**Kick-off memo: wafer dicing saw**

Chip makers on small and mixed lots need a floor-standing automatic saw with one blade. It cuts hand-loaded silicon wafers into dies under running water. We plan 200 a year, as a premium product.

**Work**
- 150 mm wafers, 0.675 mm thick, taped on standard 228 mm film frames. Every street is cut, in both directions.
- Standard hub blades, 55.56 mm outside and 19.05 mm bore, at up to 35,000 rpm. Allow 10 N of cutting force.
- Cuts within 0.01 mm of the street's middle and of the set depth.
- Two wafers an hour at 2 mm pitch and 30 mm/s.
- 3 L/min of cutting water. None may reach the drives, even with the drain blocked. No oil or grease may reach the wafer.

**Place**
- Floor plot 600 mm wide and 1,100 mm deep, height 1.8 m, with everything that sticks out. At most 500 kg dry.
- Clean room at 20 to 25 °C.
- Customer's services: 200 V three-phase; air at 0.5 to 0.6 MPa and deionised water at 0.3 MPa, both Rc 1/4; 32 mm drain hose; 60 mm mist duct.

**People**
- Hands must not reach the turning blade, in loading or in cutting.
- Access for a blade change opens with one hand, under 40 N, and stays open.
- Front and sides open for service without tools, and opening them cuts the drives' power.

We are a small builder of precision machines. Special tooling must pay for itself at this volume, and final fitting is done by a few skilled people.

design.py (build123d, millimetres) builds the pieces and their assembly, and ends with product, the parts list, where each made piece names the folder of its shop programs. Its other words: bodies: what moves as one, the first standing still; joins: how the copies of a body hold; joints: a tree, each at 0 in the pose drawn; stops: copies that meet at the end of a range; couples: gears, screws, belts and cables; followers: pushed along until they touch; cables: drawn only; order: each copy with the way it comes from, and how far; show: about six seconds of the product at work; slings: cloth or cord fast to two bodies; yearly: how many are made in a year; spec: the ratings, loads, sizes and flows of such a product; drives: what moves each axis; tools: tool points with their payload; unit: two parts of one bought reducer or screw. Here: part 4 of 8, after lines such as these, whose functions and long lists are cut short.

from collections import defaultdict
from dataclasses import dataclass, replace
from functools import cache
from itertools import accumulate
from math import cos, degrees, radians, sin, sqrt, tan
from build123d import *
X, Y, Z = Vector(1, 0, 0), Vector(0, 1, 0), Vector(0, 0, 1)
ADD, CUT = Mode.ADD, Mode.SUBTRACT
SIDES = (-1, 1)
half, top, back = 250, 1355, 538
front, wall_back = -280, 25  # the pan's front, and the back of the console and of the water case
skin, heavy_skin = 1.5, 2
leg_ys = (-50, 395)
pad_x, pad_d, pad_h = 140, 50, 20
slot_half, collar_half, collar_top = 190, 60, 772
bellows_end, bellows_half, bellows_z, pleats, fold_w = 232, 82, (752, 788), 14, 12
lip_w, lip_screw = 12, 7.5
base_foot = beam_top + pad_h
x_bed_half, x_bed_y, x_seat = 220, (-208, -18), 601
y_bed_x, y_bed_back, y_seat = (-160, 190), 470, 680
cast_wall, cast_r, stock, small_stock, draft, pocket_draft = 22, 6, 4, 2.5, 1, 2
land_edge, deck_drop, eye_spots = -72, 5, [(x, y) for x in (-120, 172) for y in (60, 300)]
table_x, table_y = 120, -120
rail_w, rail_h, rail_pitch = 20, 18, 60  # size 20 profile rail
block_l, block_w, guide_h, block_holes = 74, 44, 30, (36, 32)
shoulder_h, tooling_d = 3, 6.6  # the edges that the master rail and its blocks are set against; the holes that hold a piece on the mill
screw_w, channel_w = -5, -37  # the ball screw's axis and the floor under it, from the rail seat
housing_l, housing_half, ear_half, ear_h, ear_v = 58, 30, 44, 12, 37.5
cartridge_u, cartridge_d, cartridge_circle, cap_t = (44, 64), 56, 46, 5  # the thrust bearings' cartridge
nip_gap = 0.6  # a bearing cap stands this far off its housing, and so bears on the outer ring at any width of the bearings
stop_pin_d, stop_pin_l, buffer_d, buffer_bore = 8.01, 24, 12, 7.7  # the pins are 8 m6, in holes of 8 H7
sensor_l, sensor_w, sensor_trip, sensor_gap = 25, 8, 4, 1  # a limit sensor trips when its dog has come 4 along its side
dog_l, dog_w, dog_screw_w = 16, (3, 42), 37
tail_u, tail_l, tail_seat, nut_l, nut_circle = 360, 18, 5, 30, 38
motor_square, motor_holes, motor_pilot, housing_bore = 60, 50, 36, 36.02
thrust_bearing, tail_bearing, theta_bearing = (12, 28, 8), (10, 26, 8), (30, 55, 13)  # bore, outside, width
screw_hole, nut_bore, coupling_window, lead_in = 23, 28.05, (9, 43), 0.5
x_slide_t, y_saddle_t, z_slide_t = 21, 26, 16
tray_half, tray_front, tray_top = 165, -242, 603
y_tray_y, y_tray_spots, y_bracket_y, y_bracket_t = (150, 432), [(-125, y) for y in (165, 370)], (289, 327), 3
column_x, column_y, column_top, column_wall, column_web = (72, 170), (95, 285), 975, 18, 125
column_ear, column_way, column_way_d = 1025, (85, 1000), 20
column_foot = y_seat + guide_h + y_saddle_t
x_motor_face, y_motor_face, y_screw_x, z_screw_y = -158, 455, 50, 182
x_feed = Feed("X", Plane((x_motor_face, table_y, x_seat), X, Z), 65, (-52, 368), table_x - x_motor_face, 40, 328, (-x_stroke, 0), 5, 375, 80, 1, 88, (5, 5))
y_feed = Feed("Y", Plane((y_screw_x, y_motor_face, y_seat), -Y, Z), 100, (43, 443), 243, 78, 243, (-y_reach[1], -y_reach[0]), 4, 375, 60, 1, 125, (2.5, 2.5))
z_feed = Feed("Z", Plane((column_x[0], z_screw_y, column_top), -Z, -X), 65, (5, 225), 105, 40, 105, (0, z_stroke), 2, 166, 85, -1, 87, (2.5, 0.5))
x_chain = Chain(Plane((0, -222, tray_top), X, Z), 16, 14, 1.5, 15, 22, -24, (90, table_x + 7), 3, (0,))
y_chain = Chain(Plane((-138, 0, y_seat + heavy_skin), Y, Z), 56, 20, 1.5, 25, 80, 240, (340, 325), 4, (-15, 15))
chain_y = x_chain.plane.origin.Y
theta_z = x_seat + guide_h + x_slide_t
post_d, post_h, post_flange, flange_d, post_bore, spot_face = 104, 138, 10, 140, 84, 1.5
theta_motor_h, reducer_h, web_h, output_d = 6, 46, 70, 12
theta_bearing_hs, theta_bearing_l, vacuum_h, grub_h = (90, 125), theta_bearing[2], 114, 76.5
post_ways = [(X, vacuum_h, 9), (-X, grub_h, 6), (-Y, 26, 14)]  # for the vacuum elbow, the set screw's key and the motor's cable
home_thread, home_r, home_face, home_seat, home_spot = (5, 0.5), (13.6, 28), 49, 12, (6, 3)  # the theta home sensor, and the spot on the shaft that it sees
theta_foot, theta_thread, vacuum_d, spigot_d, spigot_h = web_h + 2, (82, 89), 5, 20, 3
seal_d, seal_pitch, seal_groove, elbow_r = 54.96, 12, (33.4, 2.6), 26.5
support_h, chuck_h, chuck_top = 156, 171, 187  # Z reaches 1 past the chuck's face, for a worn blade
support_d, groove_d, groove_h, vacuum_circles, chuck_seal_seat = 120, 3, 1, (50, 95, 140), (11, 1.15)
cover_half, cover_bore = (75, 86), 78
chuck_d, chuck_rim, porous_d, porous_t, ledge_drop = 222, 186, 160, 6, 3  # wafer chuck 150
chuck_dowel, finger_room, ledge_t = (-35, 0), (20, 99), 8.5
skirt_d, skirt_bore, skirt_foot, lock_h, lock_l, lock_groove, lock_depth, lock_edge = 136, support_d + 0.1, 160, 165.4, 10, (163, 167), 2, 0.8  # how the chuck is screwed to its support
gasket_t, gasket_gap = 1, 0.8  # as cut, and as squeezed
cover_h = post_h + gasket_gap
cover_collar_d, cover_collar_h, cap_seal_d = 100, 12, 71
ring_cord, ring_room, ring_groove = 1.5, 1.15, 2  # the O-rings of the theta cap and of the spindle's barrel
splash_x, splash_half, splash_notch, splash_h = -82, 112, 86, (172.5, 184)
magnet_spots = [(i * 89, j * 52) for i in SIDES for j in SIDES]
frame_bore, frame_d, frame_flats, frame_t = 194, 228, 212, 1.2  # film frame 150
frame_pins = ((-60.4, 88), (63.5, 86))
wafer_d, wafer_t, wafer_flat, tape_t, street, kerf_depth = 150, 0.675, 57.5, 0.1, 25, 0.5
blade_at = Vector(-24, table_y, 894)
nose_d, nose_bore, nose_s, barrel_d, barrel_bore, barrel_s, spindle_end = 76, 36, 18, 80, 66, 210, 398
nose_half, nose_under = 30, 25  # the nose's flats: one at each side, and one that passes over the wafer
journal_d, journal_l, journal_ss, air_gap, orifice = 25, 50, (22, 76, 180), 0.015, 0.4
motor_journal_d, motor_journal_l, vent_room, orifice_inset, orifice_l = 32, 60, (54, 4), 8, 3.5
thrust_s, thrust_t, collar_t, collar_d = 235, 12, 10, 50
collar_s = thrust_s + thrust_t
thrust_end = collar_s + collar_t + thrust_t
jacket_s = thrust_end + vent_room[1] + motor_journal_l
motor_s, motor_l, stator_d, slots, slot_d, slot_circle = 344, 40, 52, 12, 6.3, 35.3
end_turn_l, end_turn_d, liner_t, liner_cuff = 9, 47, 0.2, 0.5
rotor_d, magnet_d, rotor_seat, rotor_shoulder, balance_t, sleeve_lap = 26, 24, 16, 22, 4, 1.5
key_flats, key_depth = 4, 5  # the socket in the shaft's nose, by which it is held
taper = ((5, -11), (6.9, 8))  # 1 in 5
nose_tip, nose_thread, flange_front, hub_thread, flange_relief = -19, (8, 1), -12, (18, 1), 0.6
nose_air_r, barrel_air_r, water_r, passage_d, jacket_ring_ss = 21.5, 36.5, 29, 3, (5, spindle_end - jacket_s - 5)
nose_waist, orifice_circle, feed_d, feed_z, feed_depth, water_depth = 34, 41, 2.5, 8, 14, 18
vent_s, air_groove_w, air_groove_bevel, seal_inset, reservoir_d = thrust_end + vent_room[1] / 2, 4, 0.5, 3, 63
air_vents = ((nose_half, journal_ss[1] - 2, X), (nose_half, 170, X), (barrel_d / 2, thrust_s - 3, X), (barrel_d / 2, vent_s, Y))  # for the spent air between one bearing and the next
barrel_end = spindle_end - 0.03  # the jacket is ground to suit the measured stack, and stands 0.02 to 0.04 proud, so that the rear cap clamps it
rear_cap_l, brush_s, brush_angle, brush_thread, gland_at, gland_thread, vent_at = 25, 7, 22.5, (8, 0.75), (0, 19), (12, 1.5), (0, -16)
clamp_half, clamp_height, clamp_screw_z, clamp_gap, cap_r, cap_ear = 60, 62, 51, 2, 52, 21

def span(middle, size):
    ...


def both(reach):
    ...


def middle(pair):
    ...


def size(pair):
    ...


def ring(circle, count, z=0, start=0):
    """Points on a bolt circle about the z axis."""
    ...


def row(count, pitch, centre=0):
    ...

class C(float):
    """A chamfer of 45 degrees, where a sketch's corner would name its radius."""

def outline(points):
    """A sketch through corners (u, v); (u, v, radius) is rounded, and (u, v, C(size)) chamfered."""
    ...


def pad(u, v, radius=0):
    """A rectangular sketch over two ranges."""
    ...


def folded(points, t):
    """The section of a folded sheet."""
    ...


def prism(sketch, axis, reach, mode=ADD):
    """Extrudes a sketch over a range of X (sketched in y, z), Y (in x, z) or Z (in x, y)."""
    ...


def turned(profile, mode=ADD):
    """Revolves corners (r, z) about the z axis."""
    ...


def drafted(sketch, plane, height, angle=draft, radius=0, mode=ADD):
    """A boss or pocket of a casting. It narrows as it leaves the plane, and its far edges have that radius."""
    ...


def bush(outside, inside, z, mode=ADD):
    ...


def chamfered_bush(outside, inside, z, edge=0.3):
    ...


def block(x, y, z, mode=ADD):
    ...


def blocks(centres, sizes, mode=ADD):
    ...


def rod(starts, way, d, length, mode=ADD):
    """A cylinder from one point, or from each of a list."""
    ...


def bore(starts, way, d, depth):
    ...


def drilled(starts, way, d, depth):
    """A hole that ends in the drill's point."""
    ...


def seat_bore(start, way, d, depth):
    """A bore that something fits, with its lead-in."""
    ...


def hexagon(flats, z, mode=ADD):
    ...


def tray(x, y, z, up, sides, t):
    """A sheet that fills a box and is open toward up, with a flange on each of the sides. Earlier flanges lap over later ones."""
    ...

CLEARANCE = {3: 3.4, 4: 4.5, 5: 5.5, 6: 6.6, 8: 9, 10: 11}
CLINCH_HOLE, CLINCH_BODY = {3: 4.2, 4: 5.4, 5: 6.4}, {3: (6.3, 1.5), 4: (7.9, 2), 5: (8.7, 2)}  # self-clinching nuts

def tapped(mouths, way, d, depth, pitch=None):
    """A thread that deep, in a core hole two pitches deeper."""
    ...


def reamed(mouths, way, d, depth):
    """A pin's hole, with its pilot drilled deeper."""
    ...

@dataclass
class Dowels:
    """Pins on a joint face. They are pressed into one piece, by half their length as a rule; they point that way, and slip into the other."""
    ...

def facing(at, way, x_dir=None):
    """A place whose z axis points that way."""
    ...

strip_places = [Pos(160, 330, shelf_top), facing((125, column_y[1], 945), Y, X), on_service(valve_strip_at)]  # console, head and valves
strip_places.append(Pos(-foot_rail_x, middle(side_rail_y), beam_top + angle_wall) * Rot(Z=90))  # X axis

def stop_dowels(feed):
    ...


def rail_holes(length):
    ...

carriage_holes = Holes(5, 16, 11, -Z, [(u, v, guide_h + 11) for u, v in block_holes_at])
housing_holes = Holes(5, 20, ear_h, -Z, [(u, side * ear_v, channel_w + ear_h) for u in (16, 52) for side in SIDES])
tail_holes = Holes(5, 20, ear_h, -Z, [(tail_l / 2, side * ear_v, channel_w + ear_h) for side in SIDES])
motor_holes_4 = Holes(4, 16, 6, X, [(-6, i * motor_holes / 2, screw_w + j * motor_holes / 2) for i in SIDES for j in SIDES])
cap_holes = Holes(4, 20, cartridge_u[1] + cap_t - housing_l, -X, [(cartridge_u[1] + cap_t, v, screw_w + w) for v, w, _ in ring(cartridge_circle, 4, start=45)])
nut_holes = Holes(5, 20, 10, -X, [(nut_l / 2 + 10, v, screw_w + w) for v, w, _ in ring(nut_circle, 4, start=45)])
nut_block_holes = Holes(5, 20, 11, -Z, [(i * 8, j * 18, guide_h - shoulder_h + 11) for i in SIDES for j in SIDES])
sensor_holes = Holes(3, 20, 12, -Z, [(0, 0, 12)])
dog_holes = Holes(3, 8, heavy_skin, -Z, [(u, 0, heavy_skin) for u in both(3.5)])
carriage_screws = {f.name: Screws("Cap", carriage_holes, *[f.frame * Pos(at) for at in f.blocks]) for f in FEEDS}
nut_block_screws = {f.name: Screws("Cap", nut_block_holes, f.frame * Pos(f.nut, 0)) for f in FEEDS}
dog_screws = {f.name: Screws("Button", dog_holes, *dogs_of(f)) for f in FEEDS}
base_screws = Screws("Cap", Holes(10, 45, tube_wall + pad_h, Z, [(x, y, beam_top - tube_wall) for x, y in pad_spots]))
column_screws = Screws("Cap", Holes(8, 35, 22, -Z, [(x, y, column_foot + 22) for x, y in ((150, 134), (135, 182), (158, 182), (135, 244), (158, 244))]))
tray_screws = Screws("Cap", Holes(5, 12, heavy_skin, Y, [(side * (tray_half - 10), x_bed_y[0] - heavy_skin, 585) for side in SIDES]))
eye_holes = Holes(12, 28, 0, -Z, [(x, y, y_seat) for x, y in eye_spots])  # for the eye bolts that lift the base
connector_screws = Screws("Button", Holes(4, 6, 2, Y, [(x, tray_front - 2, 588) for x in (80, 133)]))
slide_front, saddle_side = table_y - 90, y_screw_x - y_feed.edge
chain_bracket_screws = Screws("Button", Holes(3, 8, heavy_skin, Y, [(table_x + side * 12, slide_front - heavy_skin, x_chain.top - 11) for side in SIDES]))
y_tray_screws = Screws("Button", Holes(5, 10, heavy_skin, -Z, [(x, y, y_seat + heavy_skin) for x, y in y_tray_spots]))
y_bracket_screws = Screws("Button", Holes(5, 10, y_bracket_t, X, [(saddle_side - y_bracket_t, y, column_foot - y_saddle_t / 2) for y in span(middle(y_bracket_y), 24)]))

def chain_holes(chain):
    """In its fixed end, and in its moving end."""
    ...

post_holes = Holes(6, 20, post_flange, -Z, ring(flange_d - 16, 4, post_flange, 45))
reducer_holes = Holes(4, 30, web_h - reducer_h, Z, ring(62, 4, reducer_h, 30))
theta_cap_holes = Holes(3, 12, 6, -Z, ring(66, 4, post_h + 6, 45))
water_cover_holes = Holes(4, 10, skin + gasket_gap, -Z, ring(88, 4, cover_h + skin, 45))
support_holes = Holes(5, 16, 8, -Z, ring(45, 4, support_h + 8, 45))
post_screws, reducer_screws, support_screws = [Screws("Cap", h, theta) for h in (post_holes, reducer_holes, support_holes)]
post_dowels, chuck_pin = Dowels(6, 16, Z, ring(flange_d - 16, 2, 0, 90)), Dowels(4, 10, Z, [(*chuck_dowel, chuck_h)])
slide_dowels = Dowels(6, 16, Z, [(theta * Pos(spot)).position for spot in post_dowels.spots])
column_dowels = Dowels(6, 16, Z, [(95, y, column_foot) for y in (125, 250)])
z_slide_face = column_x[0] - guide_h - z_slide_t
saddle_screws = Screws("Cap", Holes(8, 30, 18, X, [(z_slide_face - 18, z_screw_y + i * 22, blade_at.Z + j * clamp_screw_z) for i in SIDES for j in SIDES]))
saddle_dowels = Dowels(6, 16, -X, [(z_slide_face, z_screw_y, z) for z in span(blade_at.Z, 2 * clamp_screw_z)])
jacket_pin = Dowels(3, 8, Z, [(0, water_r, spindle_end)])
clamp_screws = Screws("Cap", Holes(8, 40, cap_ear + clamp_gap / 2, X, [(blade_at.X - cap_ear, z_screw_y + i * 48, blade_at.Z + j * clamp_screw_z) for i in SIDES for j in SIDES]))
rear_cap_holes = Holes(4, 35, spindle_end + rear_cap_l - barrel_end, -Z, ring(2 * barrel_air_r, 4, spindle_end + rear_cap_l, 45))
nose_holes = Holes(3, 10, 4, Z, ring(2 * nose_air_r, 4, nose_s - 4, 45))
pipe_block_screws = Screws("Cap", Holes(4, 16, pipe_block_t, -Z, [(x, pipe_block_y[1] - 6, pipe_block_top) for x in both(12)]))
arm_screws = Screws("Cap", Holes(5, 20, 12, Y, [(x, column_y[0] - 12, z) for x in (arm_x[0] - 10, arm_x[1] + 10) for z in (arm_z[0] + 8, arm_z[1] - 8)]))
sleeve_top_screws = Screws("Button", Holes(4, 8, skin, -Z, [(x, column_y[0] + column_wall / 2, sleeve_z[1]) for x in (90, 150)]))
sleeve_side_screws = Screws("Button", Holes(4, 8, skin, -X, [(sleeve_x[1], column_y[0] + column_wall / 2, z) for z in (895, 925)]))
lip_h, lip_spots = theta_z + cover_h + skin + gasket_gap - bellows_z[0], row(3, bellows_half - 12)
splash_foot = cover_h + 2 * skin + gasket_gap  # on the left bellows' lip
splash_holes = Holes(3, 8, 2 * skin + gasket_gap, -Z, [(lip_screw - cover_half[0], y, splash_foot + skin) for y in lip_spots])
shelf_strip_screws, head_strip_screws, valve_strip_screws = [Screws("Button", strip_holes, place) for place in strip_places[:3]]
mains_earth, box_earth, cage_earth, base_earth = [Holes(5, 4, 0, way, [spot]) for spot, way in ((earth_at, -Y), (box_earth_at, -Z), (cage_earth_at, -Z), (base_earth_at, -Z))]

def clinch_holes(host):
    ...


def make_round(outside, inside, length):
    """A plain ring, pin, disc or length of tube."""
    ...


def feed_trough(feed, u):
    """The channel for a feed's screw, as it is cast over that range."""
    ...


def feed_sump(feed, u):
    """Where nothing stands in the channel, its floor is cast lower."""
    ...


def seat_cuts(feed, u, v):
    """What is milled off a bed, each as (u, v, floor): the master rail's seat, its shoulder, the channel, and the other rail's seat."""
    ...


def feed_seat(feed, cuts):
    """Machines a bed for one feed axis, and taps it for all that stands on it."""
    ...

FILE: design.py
def keel_of(feed):
    """What stands down between a slide's blocks. The master rail's blocks are set against its edge."""
    return block_w / 2 - feed.gauge, feed.gauge - block_w / 2 - 0.5


def tooling_holes(feed):
    return [feed.plane.from_local_coords((feed.carriage + i * (feed.spread + 22), j * (feed.gauge - 32), guide_h - shoulder_h)) for i in SIDES for j in SIDES]


def carriage(feed, u, v, t, screws, dowels):
    """A plate on four guide blocks, over the nut."""
    under = feed.plane.offset(guide_h)
    extrude(under * pad(u, v, 4), t, dir=under.z_dir)
    extrude(under * pad(u, keel_of(feed)), shoulder_h, dir=-under.z_dir)
    for sunk in (carriage_screws, nut_block_screws):
        sunk[feed.name].clear(t)
    for holes in (*screws, dog_screws[feed.name]):
        holes.tap()
    dowels.pressed()
    bore(tooling_holes(feed), under.z_dir, tooling_d, t + shoulder_h)


base_parting, base_face = base_foot - stock, x_bed_y[0] + 3
x_bed_cuts = seat_cuts(x_feed, span(-x_motor_face, 2 * x_bed_half + 40), (-110, x_bed_y[1] - table_y))
y_bed_cuts = seat_cuts(y_feed, (y_motor_face - y_bed_back - 20, y_motor_face - x_bed_y[1] + 20), [x - y_screw_x for x in span(middle(y_bed_x), size(y_bed_x) + 20)])


def base_pockets():
    """The rooms that are cored out from below, each as (x, y, depth). A rib or wall stands under or beside each rail, and a rib over each foot."""
    low, high, deck = [z - cast_wall - base_parting for z in (x_seat + channel_w - stock, y_seat + channel_w - stock, y_seat - deck_drop)]
    wall, (left, right), rib, foot_rib = x_bed_half - cast_wall, y_bed_x, 20, 28
    front_bays = ((-wall, -pad_x - foot_rib / 2), (foot_rib / 2 - pad_x, -rib / 2), (rib / 2, pad_x - foot_rib / 2), (pad_x + foot_rib / 2, wall))
    rear_bays = (((left + cast_wall, -62), deck), ((-42, 54), high), ((74, right - cast_wall), high))
    rows = ((4, 118), (138, 248), (268, leg_ys[1] - foot_rib / 2), (leg_ys[1] + foot_rib / 2, y_bed_back - cast_wall))
    pockets = [(x, (base_face + cast_wall, leg_ys[0] - foot_rib / 2), low) for x in front_bays]
    pockets += [(x, (leg_ys[0] + foot_rib / 2, rows[0][1]), x_seat - cast_wall - base_parting) for x, _ in rear_bays]
    return pockets + [(x, y, depth) for x, depth in rear_bays for y in rows]


def base_pocket(x, y, depth, mode=ADD):
    drafted(pad(x, y, 14), Plane.XY.offset(base_parting), depth, pocket_draft, cast_r, mode)


def base_block():
    """The casting's outside: the low X bed across the front, and the high Y bed behind it."""
    parting, over = Plane.XY.offset(base_parting), shoulder_h + stock - base_parting
    step, (left, right), deck = x_bed_y[1], y_bed_x, y_seat - deck_drop
    with BuildPart() as part:
        boss = ((-24, 0), (-15, -9), (15, -9), (24, 0))  # for the chain tray
        wings = [(seat.X + dx, base_face + dy, 6) for seat in tray_screws.seats for dx, dy in boss]
        wings += [(x_bed_half, base_face, 12), (x_bed_half, step, 12), (right, step, 10), (right, step + 60), (left, step + 60), (left, step, 10), (-x_bed_half, step, 12), (-x_bed_half, base_face, 12)]
        drafted(outline(wings), parting, x_seat + over)
        drafted(pad(y_bed_x, (step - 7, y_bed_back), 12), parting, y_seat + over)
        toe = x_seat + shoulder_h + stock
        prism(outline([(step - 20, toe - 1), (step - 20, toe), (step - 4.9, toe, cast_r), (step - 4.6, toe + 15), (step, toe - 1)]), X, (left + 14, right - 14))
        prism(outline([(left - 10, deck), (land_edge - 0.5, deck, cast_r), (land_edge, y_seat + 10), (left - 10, y_seat + 10)]), Y, (step - 10, y_bed_back), CUT)
        for spot in eye_spots[:2] + y_tray_spots:
            with BuildPart(mode=Mode.PRIVATE) as boss:
                turned([(0, deck - 1), (26, deck - 1), (26, deck), (18, deck, 4), (17.5, y_seat + stock), (0, y_seat + stock)])
            add(Pos(spot) * boss.part)
        for feed, cuts in ((x_feed, x_bed_cuts), (y_feed, y_bed_cuts)):
            feed_trough(feed, cuts[0][0])
            feed_sump(feed, (cartridge_u[1] + 8, tail_u - 8))
    return part.part


@cache
def make_base():
    """One iron casting."""
    with BuildPart() as part:
        add(base_block())
        for pocket in base_pockets():
            base_pocket(*pocket, CUT)
        block(both(half), (front, back), (base_parting, base_foot), CUT)
        block(both(half), (front, x_bed_y[0]), (base_foot, y_seat), CUT)
        feed_seat(x_feed, x_bed_cuts)
        feed_seat(y_feed, y_bed_cuts)
        for pins in map(stop_dowels, (x_feed, y_feed)):
            bore(pins.spots, -pins.way, pins.tight, pins.sunk)
        base_screws.tap()
        tray_screws.tap()
        y_tray_screws.tap()
        eye_holes.tap()
        base_earth.tap()
    return part.part


def make_x_slide():
    with BuildPart() as part:
        carriage(x_feed, span(x_feed.carriage, 2 * x_feed.spread + block_l), (slide_front - table_y, x_feed.edge), x_slide_t, (post_screws, chain_bracket_screws), slide_dowels)
    return part.part


def make_y_saddle():
    with BuildPart() as part:
        carriage(y_feed, span(y_feed.carriage, 2 * y_feed.spread + block_l + 4), both(y_feed.edge), y_saddle_t, (column_screws, y_bracket_screws), column_dowels)
    return part.part


def make_z_slide():
    with BuildPart() as part:
        carriage(z_feed, (column_top - blade_at.Z - clamp_height - 1, z_feed.carriage + z_feed.spread + block_l / 2), both(z_feed.edge), z_slide_t, (saddle_screws,), saddle_dowels)
    return part.part


column_cuts = seat_cuts(z_feed, (column_top - column_ear - 20, column_top - column_foot + 30), both(120))
column_seat = column_foot + column_screws.grip
column_tooling = [(column_web, z_screw_y + side * 17, z) for side in SIDES for z in (800, 880)]


def column_casting():
    """Parted at the back of its web: the bed for the Z rails lies to the left; foot, front wall and back wall stand to the right."""
    face, rear, foot, high = column_y[0] - stock - 1, column_y[1] - 3, column_foot - stock - 1, column_ear + stock + 1
    inside, strip_z = (column_y[0] + column_wall + 1, rear - column_wall), span(strip_places[1].position.Z, 30)
    boss = [(rear, strip_z[0] - 7, 4), (rear + 7, strip_z[0], 4), (rear + 7, strip_z[1], 4), (rear, strip_z[1] + 7, 4)]
    shell = [(inside[0], high, 4), (face, high, 4), (face, foot, 4), (rear, foot, 4), *boss, (rear, column_top, 4)]
    hollow = [(inside[1], column_top, 4), (inside[1], column_seat + stock, 12), (inside[0], column_seat + stock, 12)]
    with BuildPart() as part:
        deep = column_web - column_x[0] + shoulder_h + stock + 1
        drafted(outline([(-y, *rest) for y, *rest in (*shell, (inside[0], column_top, cast_r))][::-1]), Plane((column_web, 0, 0), -Y, -X), deep)
        drafted(outline(shell + hollow), Plane((column_web, 0, 0), Y, X), column_x[1] + stock - column_web)
        for y, side in zip(inside, SIDES):  # fillets between web and walls
            corner = [(column_web, y - side * 8), (column_web, y, 4), (column_web + 8, y + side * 0.2), (column_web - 1, y + side)]
            prism(outline(corner), Z, (column_seat, column_top - 4))
        shelf = column_seat + stock
        prism(outline([(column_web, shelf + 8), (column_web, shelf, 4), (column_web + 8, shelf - 0.2), (column_web - 1, shelf - 1)]), Y, inside)
        feed_trough(z_feed, column_cuts[0][0])
        feed_sump(z_feed, (cartridge_u[1] + 8, column_cuts[0][0][1]))
    return part.part


def make_column():
    """Open to the right. The Z rails lie on its left face, and its front wall rises to carry the microscope."""
    with BuildPart() as part:
        add(column_casting())
        left, right = column_x[0] - 20, column_x[1]
        prism(outline([(left, column_foot), (right, column_foot), (right, column_ear, C(2)), (left, column_ear)]), Y, column_y, Mode.INTERSECT)
        feed_seat(z_feed, column_cuts)
        stop_dowels(z_feed).pressed()
        prism(pad((column_y[0] + column_wall + 4, column_y[1] - column_wall - 6), (column_seat, column_seat + 20), 8.5), X, (column_web + 2, right), CUT)
        column_screws.clear(20)
        column_dowels.slipped()
        bore(column_tooling, -X, tooling_d, column_wall)
        for screws in (arm_screws, sleeve_top_screws, sleeve_side_screws, head_strip_screws):
            screws.tap()
        bore((column_way[0], column_y[0], column_way[1]), Y, column_way_d, column_wall + 2)  # for the camera cables and the light guide
    return part.part


@cache
def make_rail(length):
    r = rail_w / 2
    with BuildPart() as part:
        waist = [(r, 0), (r, 7), (r - 2, 9), (r - 2, 12), (r, 14), (r, rail_h)]
        prism(outline(waist + [(-v, w) for v, w in waist[::-1]]), X, (0, length))
        rail_holes(length).clear(rail_h)
    return part.part


def make_guide_block():
    r, wide = rail_w / 2 + 0.05, block_w / 2
    with BuildPart() as part:
        jaw = [(wide, guide_h), (wide, 4), (r, 4), (r, 7.02), (r - 2, 9.02), (r - 2, 11.98), (r, 13.98), (r, rail_h + 0.05)]
        prism(outline(jaw + [(-v, w) for v, w in jaw[::-1]]), X, span(0, block_l))
        blocks([(u, 0, guide_h) for u in both(block_l / 2)], (24, block_w, 2), CUT)
        rod((-block_l / 2, 0, guide_h - 7), -X, 6, 5)  # grease nipple
        carriage_holes.tap()
    return part.part


@cache
def make_ball_screw(end):
    """From the motor's end: coupling seat, M12 x 1, journal, the 16 mm track, and a tail journal on the long ones."""
    tail = [(8, tail_u + tail_seat), (5.005, tail_u + tail_seat), (5.005, end)] if end > tail_u else [(8, end)]
    with BuildPart() as part:
        turned([(0, 23), (4, 23), (4, 36), (6, 36), (6, cartridge_u[1]), (8, cartridge_u[1]), *tail, (0, end)])
    return part.part


def make_ball_nut():
    with BuildPart() as part:
        rod((-nut_l / 2, 0, screw_w), X, 28, nut_l)
        rod((nut_l / 2, 0, screw_w), X, 48, 10)
        blocks([(nut_l / 2 + 5, 0, screw_w + w) for w in both(23)], (10, 48, 6), CUT)
        rod((nut_l / 2 + 10, nut_circle / 2, screw_w), X, 6, 5)  # grease nipple, reached along the channel
        bore((-nut_l / 2, 0, screw_w), X, 16.1, nut_l + 10)
        nut_holes.clear()
    return part.part


def make_nut_block():
    with BuildPart() as part:
        block(span(0, nut_l), both(26), (screw_w - 22, guide_h - shoulder_h))
        seat_bore((nut_l / 2, 0, screw_w), -X, nut_bore, nut_l)
        nut_holes.tap()
        nut_block_holes.tap()
    return part.part


def pedestal(wide, high, root=0):
    """The section of a bearing block with an ear on each side."""
    side = [(ear_half, channel_w), (ear_half, channel_w + ear_h), (wide, channel_w + ear_h, *([root] if root else [])), (wide, high)]
    return outline(side + [(-v, *rest) for v, *rest in side[::-1]])

def make_drive_housing():
    """One bore holds the motor's pilot and the bearing cartridge in line; the coupling is reached through the window."""
    with BuildPart() as part:
        prism(pedestal(housing_half, screw_w + housing_half), X, (0, housing_l))
        for u, way in ((0, X), (housing_l, -X)):
            seat_bore((u, 0, screw_w), way, housing_bore, housing_l)
        prism(pad(coupling_window, both(14), 5.5), Z, (screw_w, guide_h), CUT)
        housing_holes.clear()
        motor_holes_4.tap()
        cap_holes.tap()
    return part.part


def make_bearing_cartridge():
    """Holds the screw's pair of thrust bearings; its spigot and their seat are turned in one chucking."""
    with BuildPart() as part:
        start, end, seat, spigot = cartridge_u[0], cartridge_u[1] - nip_gap, thrust_bearing[1] / 2, motor_pilot / 2
        shoulder = cartridge_u[1] - 2 * thrust_bearing[2]
        outside = [(spigot, start, C(0.5)), (spigot, housing_l), (cartridge_d / 2, housing_l, C(0.5)), (cartridge_d / 2, end, C(0.5))]
        turned([(screw_hole / 2, start), *outside, (seat, end, C(0.5)), (seat, shoulder), (screw_hole / 2, shoulder)])
        bore(ring(cartridge_circle, 4, housing_l, 45), Z, CLEARANCE[cap_holes.d], end - housing_l)
    return part.part


def make_bearing_cap():
    with BuildPart() as part:
        chamfered_bush(cartridge_d, screw_hole, (0, cap_t), 0.5)
        bore(ring(cartridge_circle, 4, start=45), Z, CLEARANCE[cap_holes.d], cap_t)
    return part.part


def make_tail_block():
    with BuildPart() as part:
        prism(pedestal(22, screw_w + 20, 7), X, (0, tail_l))
        seat_bore((0, 0, screw_w), X, tail_bearing[1] - 0.01, tail_seat + tail_bearing[2])
        bore((0, 0, screw_w), X, screw_hole - 1, tail_l)
        tail_holes.clear()
    return part.part


@cache
def make_motor(length):
    """A 60 mm frame; its face is at u = 0."""
    r = motor_square / 2
    with BuildPart() as part:
        prism(pad(both(r), span(screw_w, motor_square), 3), X, (-length, 0))
        blocks([(-length / 2 - 6, i * r, screw_w + j * r) for i in SIDES for j in SIDES], (length, 20, 20), CUT)
        blocks([(-length / 2, v, screw_w + w) for v, w in ((r, 0), (-r, 0))], (length - 26, 2, motor_square), CUT)  # the stack, between the end bells
        blocks([(-length / 2, 0, screw_w + r)], (length - 26, motor_square, 2), CUT)
        bore((-length, 0, screw_w), X, 30, 1.5)
        rod((0, 0, screw_w), X, motor_pilot, 2)
        bore((2, 0, screw_w), -X, 8.1, 22)
        motor_holes_4.clear()
    return part.part


def make_coupling():
    with BuildPart() as part:
        turned([(4, 9), (12.5, 9), (12.5, 19), (10, 19), (10, 25), (12.5, 25), (12.5, 35), (4, 35)])
    return part.part


def make_buffer():
    """A sleeve, stretched over the hardened pin that ends the travel."""
    return make_round(buffer_d, buffer_bore, stop_pin_l / 2)


def make_limit_sensor():
    """Its slot lets it be set."""
    with BuildPart() as part:
        block(span(0, sensor_l), span(0, sensor_w), (0, sensor_holes.grip))
        with BuildSketch():
            SlotCenterToCenter(4, CLEARANCE[sensor_holes.d])
        extrude(amount=sensor_holes.grip, mode=CUT)
    return part.part


def make_limit_dog():
    """A steel flag, which hangs from the carriage's edge and passes the side of a limit sensor."""
    with BuildPart() as part:
        prism(pad(span(0, dog_l), [w - dog_screw_w for w in dog_w], 1), Z, (0, heavy_skin))
        dog_holes.clear()
    return part.part


def make_chain_tray():
    with BuildPart() as part:
        prism(folded([(x_bed_y[0], tray_top - 30), (x_bed_y[0], tray_top), (tray_front, tray_top), (tray_front, tray_top - 45)], heavy_skin), X, both(tray_half))
        tray_screws.clear()
        bore([(seat.X, tray_front, seat.Z) for seat in tray_screws.seats], Y, 10, heavy_skin)
        clinch_holes("Chain tray-1")
    return part.part


def make_loom_connector():
    with BuildPart() as part:
        block((72, 141), (tray_front - 2, tray_front), (562, 595))
        block((88, 134), (tray_front - 24, tray_front - 2), (556, 580))
        connector_screws.clear()
    return part.part


def make_chain_bracket():
    with BuildPart() as part:
        prism(folded([(slide_front, x_chain.top - 16), (slide_front, x_chain.top), (chain_y - x_chain.wide / 2, x_chain.top)], heavy_skin), X, span(table_x, 36))
        chain_bracket_screws.clear()
        clinch_holes("Chain bracket-1")
    return part.part


def make_y_chain_tray():
    with BuildPart() as part:
        (left, right), rim = span(y_chain.plane.origin.X, y_chain.wide + 10), y_seat + 16
        prism(folded([(left, rim), (left, y_seat), (right, y_seat), (right, rim)], heavy_skin), Y, y_tray_y)
        y_tray_screws.clear()
        clinch_holes("Y chain tray-1")
    return part.part


def make_y_chain_bracket():
    with BuildPart() as part:
        foot, tip = column_foot - y_saddle_t + 3, y_chain.plane.origin.X - y_chain.wide / 2
        prism(folded([(saddle_side, foot), (saddle_side, y_chain.top), (tip, y_chain.top)], y_bracket_t), Y, y_bracket_y)
        y_bracket_screws.clear()
        clinch_holes("Y chain bracket-1")
    return part.part


def make_drag_chain(chain):
    def loop(less):
        r, mid, thick = chain.radius + chain.high / 2 - less, chain.radius + chain.high / 2, chain.high - 2 * less
        return folded([(chain.ends[1], mid + r), (chain.loop - r, mid + r, r - thick - 0.1), (chain.loop - r, mid - r, r - thick - 0.1), (chain.ends[0], mid - r)], thick)

    with BuildPart() as part:
        inside, gap = chain.wide - 2 * chain.wall, chain.pitch / 2 - 0.5
        prism(loop(0), Y, span(0, chain.wide))
        prism(loop(chain.wall), Y, span(0, inside), CUT)
        links = [Pos(end - 22 - chain.pitch * k, 0, w + chain.high / 2) for end, w in zip(chain.ends, (0, 2 * chain.radius)) for k in range(int((end - chain.loop - 10) // chain.pitch))]
        count = int(3 * chain.radius // chain.pitch)
        links += [Pos(chain.loop, 0, chain.radius + chain.high / 2) * Rot(Y=turn) * Pos(Z=chain.radius) for turn in row(count, 180 / count, -90)]
        with Locations(*links):
            Box(gap, inside, chain.high + 2, mode=CUT)
            with Locations(*[(0, 0, w) for w in both(chain.high / 2)]):
                Box(2, chain.wide, 8, mode=CUT)
        for end, w, holes in zip(chain.ends, (0, 2 * chain.radius), chain_holes(chain)):
            block((end - 14, end), span(0, inside), (w + chain.wall, w + chain.high), CUT)
            holes.clear()
    return part.part


# ================================================================ theta and chuck
post_parting = post_flange + spot_face


def post_block():
    """The casting's outside, drafted both ways from the top of its flange."""
    rim, lean = flange_d / 2 + small_stock + 0.5, tan(radians(draft))
    top_face = post_h + small_stock
    with BuildPart() as part:
        turned([(0, -small_stock), (rim - 0.5, -small_stock), (rim, post_parting), (post_d / 2, post_parting, 3), (post_d / 2 - lean * (top_face - post_parting), top_face), (0, top_face)])
    return part.part


def make_theta_post():
    """The motor and reducer hang under its web; the bearings stand above it."""
    with BuildPart() as part:
        add(post_block())
        seat, bearing_r = theta_bearing_hs[0], theta_bearing[1] / 2
        inside = [(bearing_r, post_h, C(1)), (bearing_r, seat), (24, seat), (24, seat - 9), (15, seat - 9), (15, web_h, C(1)), (post_bore / 2, web_h), (post_bore / 2, 0, C(1))]
        turned([(flange_d / 2, 0, C(1)), (flange_d / 2, post_h), *inside], Mode.INTERSECT)
        for way, high, d in post_ways:
            bore((0, 0, high), way, d, post_d)
        for r, d in ((0, home_thread[0]), (home_r[1], home_thread[0] + 1), (home_face, home_seat)):
            bore((0, -r, grub_h), -Y, d, post_d)
        post_holes.clear(spot_face)
        post_dowels.slipped(post_parting)
        for holes in (reducer_holes, theta_cap_holes, water_cover_holes):
            holes.tap()
    return part.part


def make_theta_motor():
    """A geared motor: the 42 mm stepper below, the reducer's flange and pilot above."""
    with BuildPart() as part:
        prism(pad(both(21), both(21), 3), Z, (theta_motor_h, reducer_h))
        turned([(12.1, reducer_h), (36, reducer_h), (36, web_h), (14.98, web_h), (14.98, web_h + 1.5), (6.1, web_h + 1.5), (6.1, web_h - 2), (12.1, web_h - 2)])
        bore((0, 0, reducer_h), -Z, 5.1, 20)
        reducer_holes.clear()
    return part.part


def make_theta_rotor():
    """The motor's shaft, with the wave generator on it."""
    with BuildPart() as part:
        turned([(0, -20), (2.5, -20), (2.5, 2), (10, 2), (10, 12), (0, 12)])
    return part.part


def make_reducer_output():
    """The cup round the wave generator, and the output shaft with its flat."""
    with BuildPart() as part:
        rim, floor = reducer_h + 2, reducer_h + 12.1
        turned([(0, floor), (10.05, floor), (10.05, rim), (12, rim), (12, web_h - 2.1), (6, web_h - 2.1), (6, 92), (0, 92)])
        block((-7, -5), both(6), (web_h + 2, 92), CUT)
    return part.part


def make_theta_shaft():
    """Vacuum enters by the cross hole, and rises through the bore."""
    with BuildPart() as part:
        r, (start, end), tip = theta_bearing[0] / 2, theta_thread, support_h + spigot_h
        stem = [(output_d / 2, theta_foot, C(0.5)), (13, theta_foot, C(0.5)), (13, start), (r, start, C(1)), (r, end), (13.8, end), (13.8, end + 2.5), (r, end + 2.5), (r, post_h)]
        crown = [(18.5, post_h), (18.5, support_h - 8), (28, support_h - 8, C(0.5)), (28, support_h, C(0.5)), (spigot_d / 2 - 0.01, support_h), (spigot_d / 2 - 0.01, tip, C(0.5)), (0, tip)]
        turned([(0, theta_foot + 23), (output_d / 2, theta_foot + 23), *stem, *crown])
        bore((0, 0, tip), -Z, vacuum_d, tip + 3 - vacuum_h)
        bore((0, 0, vacuum_h), X, 4, r)
        bore((0, 0, grub_h), -X, 4, r)
        drilled((0, -13, grub_h), Y, *home_spot)
        support_holes.tap()
    return part.part


def make_seal_sleeve():
    """Spaces the outer rings, and passes the vacuum to the shaft between two O-rings."""
    with BuildPart() as part:
        low, high, r = theta_bearing_hs[0] + theta_bearing_l, theta_bearing_hs[1], theta_bearing[0] / 2 + 0.05
        turned([(r, low + 1, C(0.8)), (23.5, low + 1), (23.5, low), (seal_d / 2, low, C(0.5)), (seal_d / 2, high, C(0.5)), (23.5, high), (23.5, high - 1), (r, high - 1, C(0.8))])
        for z in span(vacuum_h, seal_pitch):
            bush(seal_groove[0], 0, span(z, seal_groove[1]), CUT)
        bush(34, 0, span(vacuum_h, 4), CUT)
        bore((0, 0, vacuum_h), X, passage_d, elbow_r)
        tapped((elbow_r, 0, vacuum_h), -X, 5, 6.5)
        bore((elbow_r, 0, vacuum_h), X, 9, 2)
    return part.part


def make_vacuum_elbow():
    """A long push-in elbow, M5."""
    with BuildPart() as part:
        turned([(0, -5), (2.5, -5), (2.5, 0), (4, 0), (4, 35), (0, 35)])
        rod((0, 0, 30), X, 9, 16)
        bore((0, 0, -5), Z, 3, 35)
        bore((0, 0, 30), X, 4, 16)
    return part.part


def make_theta_cap():
    """Its land clamps the bearings' outer rings. An O-ring under its rim seals their bore and its screws' holes."""
    with BuildPart() as part:
        land, seal = theta_bearing[1] / 2 - 0.2, cap_seal_d / 2
        under = [(24, post_h), (land, post_h), (land, post_h + nip_gap), (seal, post_h + nip_gap), (seal, post_h + ring_room), (38, post_h + ring_room, C(0.3))]
        turned([*under, (38, post_h + 6, C(1)), (19, post_h + 6, C(0.5)), (19, post_h + 1), (24, post_h + 1)])
        theta_cap_holes.clear()
    return part.part


def make_home_sensor():
    """An inductive barrel switch; z runs from the table's axis."""
    with BuildPart() as part:
        turned([(0, home_r[0]), (home_thread[0] / 2, home_r[0]), (home_thread[0] / 2, 58), (1.8, 58), (1.8, 62), (0, 62)])
    return part.part


def make_water_cover():
    """Travels with the table; the bellows bear on its ends, which bridge the collar."""
    with BuildPart() as part:
        foot = bellows_z[0] - theta_z
        tray(both(cover_half[0]), both(cover_half[1]), (foot, cover_h + skin), -Z, [X, -X, Y, -Y], skin)
        block(both(cover_half[0]), both(collar_half + 4), (foot, collar_top + 4 - theta_z), CUT)
        bore((0, 0, cover_h), Z, cover_bore, skin)
        water_cover_holes.clear()
        bore([(side * (cover_half[0] - lip_screw), y, cover_h) for side in SIDES for y in lip_spots], Z, CLINCH_HOLE[3], skin)
    return part.part


def make_cover_collar():
    """Is welded all round on the water cover, outside its screws, and stands up inside the skirt of the chuck's support."""
    return make_round(cover_collar_d, cover_collar_d - 2 * skin, cover_collar_h)


def make_splash_plate():
    """Travels with the table. With the chuck in the bay it stands under the finger bar, and shuts the way to the blade beside and below the chuck."""
    with BuildPart() as part:
        low, high = splash_h
        prism(folded([(splash_x, high), (splash_x, splash_foot), (lip_w - cover_half[0], splash_foot)], skin), Y, both(splash_half))
        prism(pad(both(splash_notch), (low, high + 10), 3), X, (splash_x, splash_x + skin), CUT)
        way = lock_ways[2]
        bore((splash_x, (splash_x + skin / 2) * way.Y / way.X, lock_h), X, 9, skin)  # for one of the chuck's screws and its key
        splash_holes.clear()
    return part.part


def make_cover_gasket():
    with BuildPart() as part:
        bush(post_d - 5, cover_bore, (0, gasket_t))
        bore([(x, y, 0) for x, y, _ in water_cover_holes.seats], Z, CLEARANCE[water_cover_holes.d], gasket_t)
    return part.part


def make_bellows_gasket():
    with BuildPart() as part:
        block(span(0, 2 * (lip_w - lip_screw)), both(bellows_half), (0, gasket_t))
        bore([(0, y, 0) for y in lip_spots], Z, CLEARANCE[3], gasket_t)
    return part.part


def make_chuck_support():
    """Its skirt throws off the water. The chuck's three screws bear on the upper edge of its groove, and so draw the chuck down."""
    with BuildPart() as part:
        r, socket, (low, high), (seal, sunk) = support_d / 2, support_h + spigot_h + 0.5, lock_groove, chuck_seal_seat
        under = [(vacuum_d / 2, socket), (spigot_d / 2, socket), (spigot_d / 2, support_h, C(0.6)), (r - 8, support_h), (r - 8, post_h + 4, C(1)), (r, post_h + 4, C(1))]
        groove = [(r, low, C(lock_edge)), (r - lock_depth, low), (r - lock_depth, high), (r, high, C(lock_edge))]
        turned([*under, *groove, (r, chuck_h, C(1)), (seal / 2, chuck_h), (seal / 2, chuck_h - sunk), (vacuum_d / 2, chuck_h - sunk)])
        chuck_pin.pressed()
        support_holes.clear(chuck_h - support_h - support_holes.grip)
    return part.part


def make_chuck_screw():
    """A cone point; its apex is at z = 0."""
    with BuildPart() as part:
        turned([(0, 0.6), (0.6, 0.6), (2.5, 2.5), (2.5, lock_l + 0.6), (0, lock_l + 0.6)])
        hexagon(2.5, (lock_l - 2, lock_l + 1), CUT)
    return part.part


ledge_h = chuck_top - ledge_drop
frame_dowels = Dowels(3, 6, Z, [(x, y, ledge_h) for x, y in frame_pins], sunk=4.5)  # they end 1.5 under the chuck's face, and the blade passes over them at any depth
lock_ways = [Vector(spot) for spot in ring(2, 3, start=-90)]
lock_places = [facing(way * (support_d / 2 + lock_h - lock_groove[1] - lock_edge) + Z * lock_h, way) for way in lock_ways]


def make_chuck_body():
    """The tape seals on the rim; the frame lies lower, on the ledge. Its skirt fits over the support, and keeps slurry from their seat."""
    with BuildPart() as part:
        floor, seat, r, low = chuck_top - porous_t, skirt_bore / 2, chuck_d / 2, ledge_h - ledge_t
        under = [(vacuum_d / 2, chuck_h), (seat, chuck_h), (seat, skirt_foot, C(1)), (skirt_d / 2, skirt_foot, C(0.5)), (skirt_d / 2, low, 1), (r, low, C(1))]
        turned([*under, (r, ledge_h, C(0.5)), (chuck_rim / 2, ledge_h), (chuck_rim / 2, chuck_top, C(0.5)), (porous_d / 2, chuck_top), (porous_d / 2, floor), (vacuum_d / 2, floor)])
        for d in vacuum_circles:
            bush(d + groove_d, d - groove_d, (floor - groove_h, floor), CUT)
        with PolarLocations(0, 2, angular_range=180), Locations((0, 0, floor)):
            Box(vacuum_circles[-1], groove_d, 2 * groove_h, mode=CUT)
        for side in SIDES:
            prism(pad(both(finger_room[0]), sorted((side * finger_room[1], side * (r + 10))), 5), Z, (chuck_h, chuck_top), CUT)
        for way in lock_ways:
            bore(way * (seat - 1) + Z * lock_h, way, 5, skirt_d / 2 - seat + 2)
        chuck_pin.slipped()
        frame_dowels.pressed()
        bore([(x, y, ledge_h) for x, y in magnet_spots], -Z, 10.1, 2)
    return part.part


def make_porous_plate():
    with BuildPart() as part:
        turned([(0, 0), (porous_d / 2 - 0.05, 0, C(1)), (porous_d / 2 - 0.05, porous_t), (0, porous_t)])
    return part.part


def make_film_frame():
    with BuildPart() as part:
        bush(frame_d, frame_bore, (0, frame_t))
        with PolarLocations(frame_flats / 2 + 5, 4):
            Box(10, frame_d, 4 * frame_t, mode=CUT)
        for x, y in frame_pins:
            prism(pad(span(x, 3.2), (y - 1.6, y + 20), 1.5), Z, (0, frame_t), CUT)
    return part.part


def make_tape():
    with BuildPart() as part:
        under = [(0, 0), (chuck_rim / 2, 0), (frame_bore / 2 - 0.5, -ledge_drop), (102, -ledge_drop)]
        turned(under + [(r, z + tape_t) for r, z in under[::-1]])
    return part.part


def make_wafer():
    with BuildPart() as part:
        rod((0, 0, 0), Z, wafer_d, wafer_t)
        block(both(wafer_d / 2), (-wafer_d, -sqrt(wafer_d**2 - wafer_flat**2) / 2), (0, wafer_t), CUT)
        blocks([(0, y, wafer_t) for y in row(5, street)], (wafer_d, 0.3, 2 * kerf_depth), CUT)
        blocks([(x, 0, wafer_t) for x in row(5, street)], (0.3, wafer_d, 2 * kerf_depth), CUT)
    return part.part


# ================================================================ air spindle
clamp_y, clamp_z = span(z_screw_y, 2 * clamp_half), span(blade_at.Z, 2 * clamp_height)
saddle_x, cap_face = (blade_at.X + clamp_gap / 2, z_slide_face), blade_at.X - clamp_gap / 2
saddle_parting, cap_parting = z_slide_face + small_stock, cap_face + small_stock


def clamp_blank(parting, reach, spare=0):
    """A block of the clamp's size, drafted to the left of the parting, with that much to spare above and below."""
    drafted(pad(both(clamp_half), both(clamp_height + spare), cast_r), Plane((parting, z_screw_y, blade_at.Z), -Y, -X), reach)


def clamp_bore(d, shift=0):
    bore((blade_at.X + shift, clamp_y[0], blade_at.Z), Y, d, size(clamp_y))


def saddle_casting():
    with BuildPart() as part:
        clamp_blank(saddle_parting, size(saddle_x) + 2 * small_stock, stock)
        clamp_bore(barrel_d - 2 * small_stock, -small_stock)
    return part.part


def cap_casting():
    """A half shell with an ear on each side."""
    parting, ear = cap_parting, blade_at.X - cap_ear - small_stock
    with BuildSketch() as section:
        with Locations((blade_at.X, blade_at.Z)):
            Circle(cap_r)
        add(pad((ear, blade_at.X + cap_r), clamp_z))
        fillet([corner for corner in section.vertices() if abs(corner.X - ear) < 0.01 and clamp_z[0] < corner.Y < clamp_z[1]], cast_r)
    with BuildPart() as part:
        clamp_blank(parting, cap_r + 10)
        prism(section.sketch, Y, clamp_y, Mode.INTERSECT)
        clamp_bore(barrel_d - 2 * small_stock, parting - blade_at.X)
    return part.part


def make_spindle_saddle():
    with BuildPart() as part:
        add(saddle_casting())
        block(saddle_x, clamp_y, clamp_z, Mode.INTERSECT)
        clamp_bore(barrel_d)
        saddle_screws.clear(size(saddle_x) - saddle_screws.grip)
        saddle_dowels.slipped()
        clamp_screws.tap()
        pipe_block_screws.tap()
    return part.part


def make_spindle_cap():
    with BuildPart() as part:
        add(cap_casting())
        block((cap_face, blade_at.X + cap_r), clamp_y, clamp_z, CUT)
        clamp_bore(barrel_d)
        clamp_screws.clear(15)
    return part.part


# Each air passage: its radius from the axis, where it is drilled from, and the groove at which it ends
air_passages = [(barrel_air_r, barrel_end, thrust_s + feed_z), (nose_air_r, thrust_s, journal_ss[0] + journal_l / 2)]
# The grooves in the barrel, by place and radius: three that feed the bearings, and one for spent air
barrel_grooves = [(s, barrel_air_r) for s in (thrust_s + feed_z, thrust_end - feed_z, jacket_s - motor_journal_l / 2)] + [(vent_s, barrel_bore / 2 + 1)]


def housing_body():
    """The housing as it is turned, with square grooves."""
    with BuildPart() as part:
        seat, waist, first, second = nose_bore / 2, nose_waist / 2, journal_ss[1] + journal_l, journal_ss[2]
        outside = [(nose_d / 2, nose_s, C(0.5)), (nose_d / 2, barrel_s, 1), (barrel_d / 2, barrel_s, C(0.5)), (barrel_d / 2, barrel_end, C(0.5))]
        inside = [(barrel_bore / 2, barrel_end, C(0.7)), (barrel_bore / 2, thrust_s), (seat, thrust_s, C(0.7)), (seat, second), (waist, second), (waist, first), (seat, first), (seat, nose_s, C(0.7))]
        turned(outside + inside)
        for s in journal_ss:
            bush(2 * nose_air_r, 0, span(s + journal_l / 2, 5), CUT)
        for s, r in barrel_grooves:
            bush(2 * r, 0, span(s, air_groove_w), CUT)
    return part.part


def make_spindle_housing():
    """Air runs forward in the barrel's wall to a groove round each thrust plate and round the motor's journal, and on through the nose to the other three."""
    with BuildPart() as part:
        add(housing_body())
        for x, y in (((nose_half, barrel_d), both(barrel_d)), ((-barrel_d, -nose_half), both(barrel_d)), (both(barrel_d), (nose_under, barrel_d))):
            block(x, y, (nose_s, barrel_s), CUT)
        for s, _ in barrel_grooves:  # their edges are bevelled, so that the O-rings pass unharmed
            r, (near, far), bevel = barrel_bore / 2, span(s, air_groove_w), air_groove_bevel
            turned([(r - bevel, near - 2 * bevel), (r + bevel, near), (r + bevel, far), (r - bevel, far + 2 * bevel)], CUT)
        for r, start, end in air_passages:
            drilled((0, -r, start), -Z, passage_d, start - end)
        for r, s, way in air_vents:
            bore((0, 0, s), way, passage_d, r)
        rear_cap_holes.tap()
        nose_holes.tap()
    return part.part


journal_d_out, plate_d = nose_bore - 0.04, barrel_bore - 0.02
motor_journal_vents = [Vector(spot) for spot in ring(plate_d - 4, 3, -vent_room[1] / 2)]


def orifices_of(d, length):
    """Two rows of eight, in the floor of a journal's reservoir."""
    return [Vector(spot) for z in (orifice_inset, length - orifice_inset) for spot in ring(d + 2 * orifice_l, 8, z)]


def inward(spot):
    """The way from a point to the z axis."""
    return Vector(-spot.X, -spot.Y).normalized()


def air_orifices(d, length):
    for spot in orifices_of(d, length):
        bore(spot - inward(spot), inward(spot), orifice, orifice_l + 2)


def ring_seat(z):
    """The groove for an O-ring that seals in the barrel's bore."""
    bush(barrel_bore + 1, barrel_bore - 2 * ring_room, span(z, ring_groove), CUT)


def make_journal():
    """The three are bonded into the nose on one lapped mandrel, so that they stand in line and keep their bore."""
    with BuildPart() as part:
        chamfered_bush(journal_d_out, journal_d + 2 * air_gap, (0, journal_l), 0.7)
        bush(barrel_bore, journal_d + 2 * orifice_l, (orifice_inset - 2, journal_l - orifice_inset + 2), CUT)  # the reservoir
        air_orifices(journal_d, journal_l)
    return part.part


motor_feed_depth = (reservoir_d - motor_journal_d) / 2 - orifice_l
motor_journal_feeds = [spot - inward(spot) * motor_feed_depth for spot in orifices_of(motor_journal_d, motor_journal_l)]
motor_journal_seals = (seal_inset, motor_journal_l - seal_inset)


def make_motor_journal():
    """Bears the shaft next to the motor. It centres itself on the floating shaft before the rear cap clamps it. Spent air leaves through its front rim.

    Its wall is solid, and takes the clamping force straight through: a drilling leads from the shallow reservoir down to each orifice.
    """
    with BuildPart() as part:
        r, outside, (room, rim) = motor_journal_d / 2 + air_gap, plate_d / 2, vent_room
        face = [(r, 0, C(0.7)), (room / 2, 0), (room / 2, -rim), (outside - 2, -rim), (outside - 2, 0), (outside, 0, C(0.7))]
        turned([*face, (outside, motor_journal_l, C(0.7)), (r, motor_journal_l, C(0.7))])
        bush(barrel_bore, reservoir_d, (orifice_inset - 2, motor_journal_l - orifice_inset + 2), CUT)
        for z in motor_journal_seals:
            ring_seat(z)
        for spot in motor_journal_feeds:
            drilled(spot, inward(spot), feed_d, motor_feed_depth)
        air_orifices(motor_journal_d, motor_journal_l)
        for spot in motor_journal_vents:
            bore(spot - inward(spot), inward(spot), feed_d, 6)
    return part.part


plate_feeds, plate_orifices = [Vector(spot) for spot in ring(plate_d, 6, feed_z)], ring(orifice_circle, 6, thrust_t)
nose_feeds, plate_vents = ring(2 * nose_air_r, 3), ring(collar_d, 3, start=30)


def thrust_plate(shaft):
    """The face at z = thrust_t bears the collar; six drillings from the rim feed its orifices, and an O-ring behind them seals the supply."""
    chamfered_bush(plate_d, shaft + 1, (0, thrust_t), 0.6)
    ring_seat(seal_inset)
    for spot in plate_feeds:
        drilled(spot, inward(spot), feed_d, feed_depth)
    bore(plate_orifices, -Z, orifice, thrust_t - feed_z)


def make_front_thrust_plate():
    """The ring groove behind it passes air on to the nose."""
    with BuildPart() as part:
        thrust_plate(journal_d)
        bush(2 * nose_air_r + passage_d, 2 * nose_air_r - passage_d, (0, passage_d / 2), CUT)
        bore(nose_feeds, Z, 2, feed_z)
    return part.part


def make_rear_thrust_plate():
    """It passes over the finished rotor."""
    with BuildPart() as part:
        thrust_plate(motor_journal_d)
        bore(plate_vents, Z, 2, thrust_t)  # spent air from the collar's rim
    return part.part


def make_thrust_spacer():
    """Thicker than the collar by the two air gaps."""
    with BuildPart() as part:
        chamfered_bush(plate_d, collar_d + 2, (0, collar_t), 0.6)
    return part.part


rotor_s = (motor_s - balance_t, motor_s + motor_l + balance_t)


collar_faces, tail_d, shaft_end = (collar_s + air_gap, collar_s + collar_t - air_gap), 10, spindle_end + 12


def make_spindle_shaft():
    """A hexagon key in its nose holds it while the blade's nuts are turned."""
    with BuildPart() as part:
        r, (near, far), seat, (start, end) = journal_d / 2, collar_faces, rotor_seat / 2, rotor_s
        crest, shoulder = nose_thread[0] / 2, taper[0][1]
        nose = [(0, nose_tip), (crest, nose_tip, C(0.7)), (crest, shoulder - 1.5), (crest - 0.7, shoulder - 1.5), (crest - 0.7, shoulder), *taper, (8, taper[1][1]), (8, 20, 1), (r, 20, C(1))]
        collar = [(r, near, 0.8), (collar_d / 2, near, C(0.5)), (collar_d / 2, far, C(0.5)), (motor_journal_d / 2, far, 0.8)]
        tail = [(motor_journal_d / 2, jacket_s, C(1)), (rotor_shoulder / 2, jacket_s, 0.8), (rotor_shoulder / 2, start), (seat, start, 0.5), (seat, end + 1, C(1)), (tail_d / 2, end + 1, 0.8), (tail_d / 2, shaft_end, C(1)), (0, shaft_end)]
        turned(nose + collar + tail)
        hexagon(key_flats, (nose_tip, nose_tip + key_depth), CUT)
    return part.part


jacket_l = spindle_end - jacket_s


def make_jacket():
    """Cooling water enters and leaves by the two drillings, and flows round the stator."""
    with BuildPart() as part:
        r, seat, shoulder = barrel_bore / 2 - 0.02, stator_d / 2, motor_s - jacket_s
        turned([(r, 0, C(0.6)), (r, jacket_l, C(0.3)), (seat, jacket_l, C(0.3)), (seat, shoulder), (seat - 1, shoulder), (seat - 1, 0, C(0.3))])
        bush(barrel_bore + 1, 2 * water_r + 1, (12, jacket_l - 12), CUT)
        for z in jacket_ring_ss:
            ring_seat(z)
        drilled([(x, 0, jacket_l) for x in both(water_r)], -Z, passage_d, water_depth)
        reamed((0, water_r, jacket_l), -Z, jacket_pin.tight, jacket_pin.length / 2)
    return part.part


def make_stator():
    with BuildPart() as part:
        bush(stator_d + 0.03, rotor_d + 0.6, (0, motor_l))
        bore(ring(slot_circle, slots), Z, slot_d, motor_l)
        with PolarLocations(rotor_d / 2 + 1, slots):
            Box(4, 1.5, 2 * motor_l, mode=CUT)
    return part.part

def make_slot_liner():
    """Its cuffs keep the end turns off the iron."""
    with BuildPart() as part:
        bush(slot_d, slot_d - 2 * liner_t, (-liner_cuff, motor_l + liner_cuff))
    return part.part


def make_winding():
    """The end turns are taped, and stand 1.25 or more from all metal round them but the stator."""
    with BuildPart() as part:
        rod(ring(slot_circle, slots, -liner_cuff), Z, slot_d - 2 * liner_t - 0.05, motor_l + 2 * liner_cuff)
        for side in SIDES:
            bush(end_turn_d, rotor_d + 2.5, span(motor_l / 2 + side * (motor_l / 2 + liner_cuff + end_turn_l / 2), end_turn_l))
    return part.part


def make_rotor_magnet():
    return make_round(magnet_d, rotor_seat + 0.1, motor_l)


def make_balance_ring():
    """One at each end of the magnet; their rims are drilled when the finished shaft is balanced, before it goes into the housing."""
    with BuildPart() as part:
        chamfered_bush(magnet_d, rotor_seat - 0.02, (0, balance_t), 0.6)
    return part.part


def make_rotor_sleeve():
    """Shrunk over the magnet, which it keeps in compression at full speed."""
    with BuildPart() as part:
        bush(rotor_d, magnet_d - 0.06, (0, motor_l + 2 * sleeve_lap))
    return part.part


rear_face = spindle_end + rear_cap_l
rear_ports = [(0, -34.5), (-water_r, 0), (water_r, 0)]  # air, cooling in, cooling out
port_seals, seal_seat = [(0, -barrel_air_r), *rear_ports[1:]], (5.5, 0.75)
brush_ways = [Vector(1, 0, 0).rotate(Axis.Z, brush_angle + turn) for turn in (0, 180)]


def make_rear_cap():
    """Its pilot enters the jacket, which it presses against the motor's journal. An O-ring seals each of the three passages."""
    with BuildPart() as part:
        pilot, r = stator_d / 2 - 0.02, barrel_d / 2
        turned([(0, spindle_end + 15), (7, spindle_end + 15), (7, spindle_end - 2), (pilot, spindle_end - 2, C(0.6)), (pilot, spindle_end), (r, spindle_end, C(0.5)), (r, rear_face, C(0.5)), (0, rear_face)])
        bore([(x, y, spindle_end) for x, y in port_seals], Z, passage_d, rear_cap_l - 4)
        bore([(x, y, spindle_end) for x, y in port_seals], Z, *seal_seat)
        tapped([(x, y, rear_face) for x, y in (*rear_ports, (0, 0))], -Z, 5, 6)  # the ports, and the earth stud
        bore((*gland_at, rear_face), -Z, gland_thread[0], 11)
        bore((*gland_at, rear_face), -Z, gland_thread[0] - gland_thread[1], rear_cap_l + 2)
        bore((*vent_at, rear_face), -Z, 4, rear_cap_l + 2)  # spent air
        for way in brush_ways:
            bore((0, 0, spindle_end + brush_s), way, brush_thread[0] - brush_thread[1], r)
            bore(way * (r - 13) + Z * (spindle_end + brush_s), way, brush_thread[0], 13)
        rear_cap_holes.clear()
        jacket_pin.slipped()
    return part.part
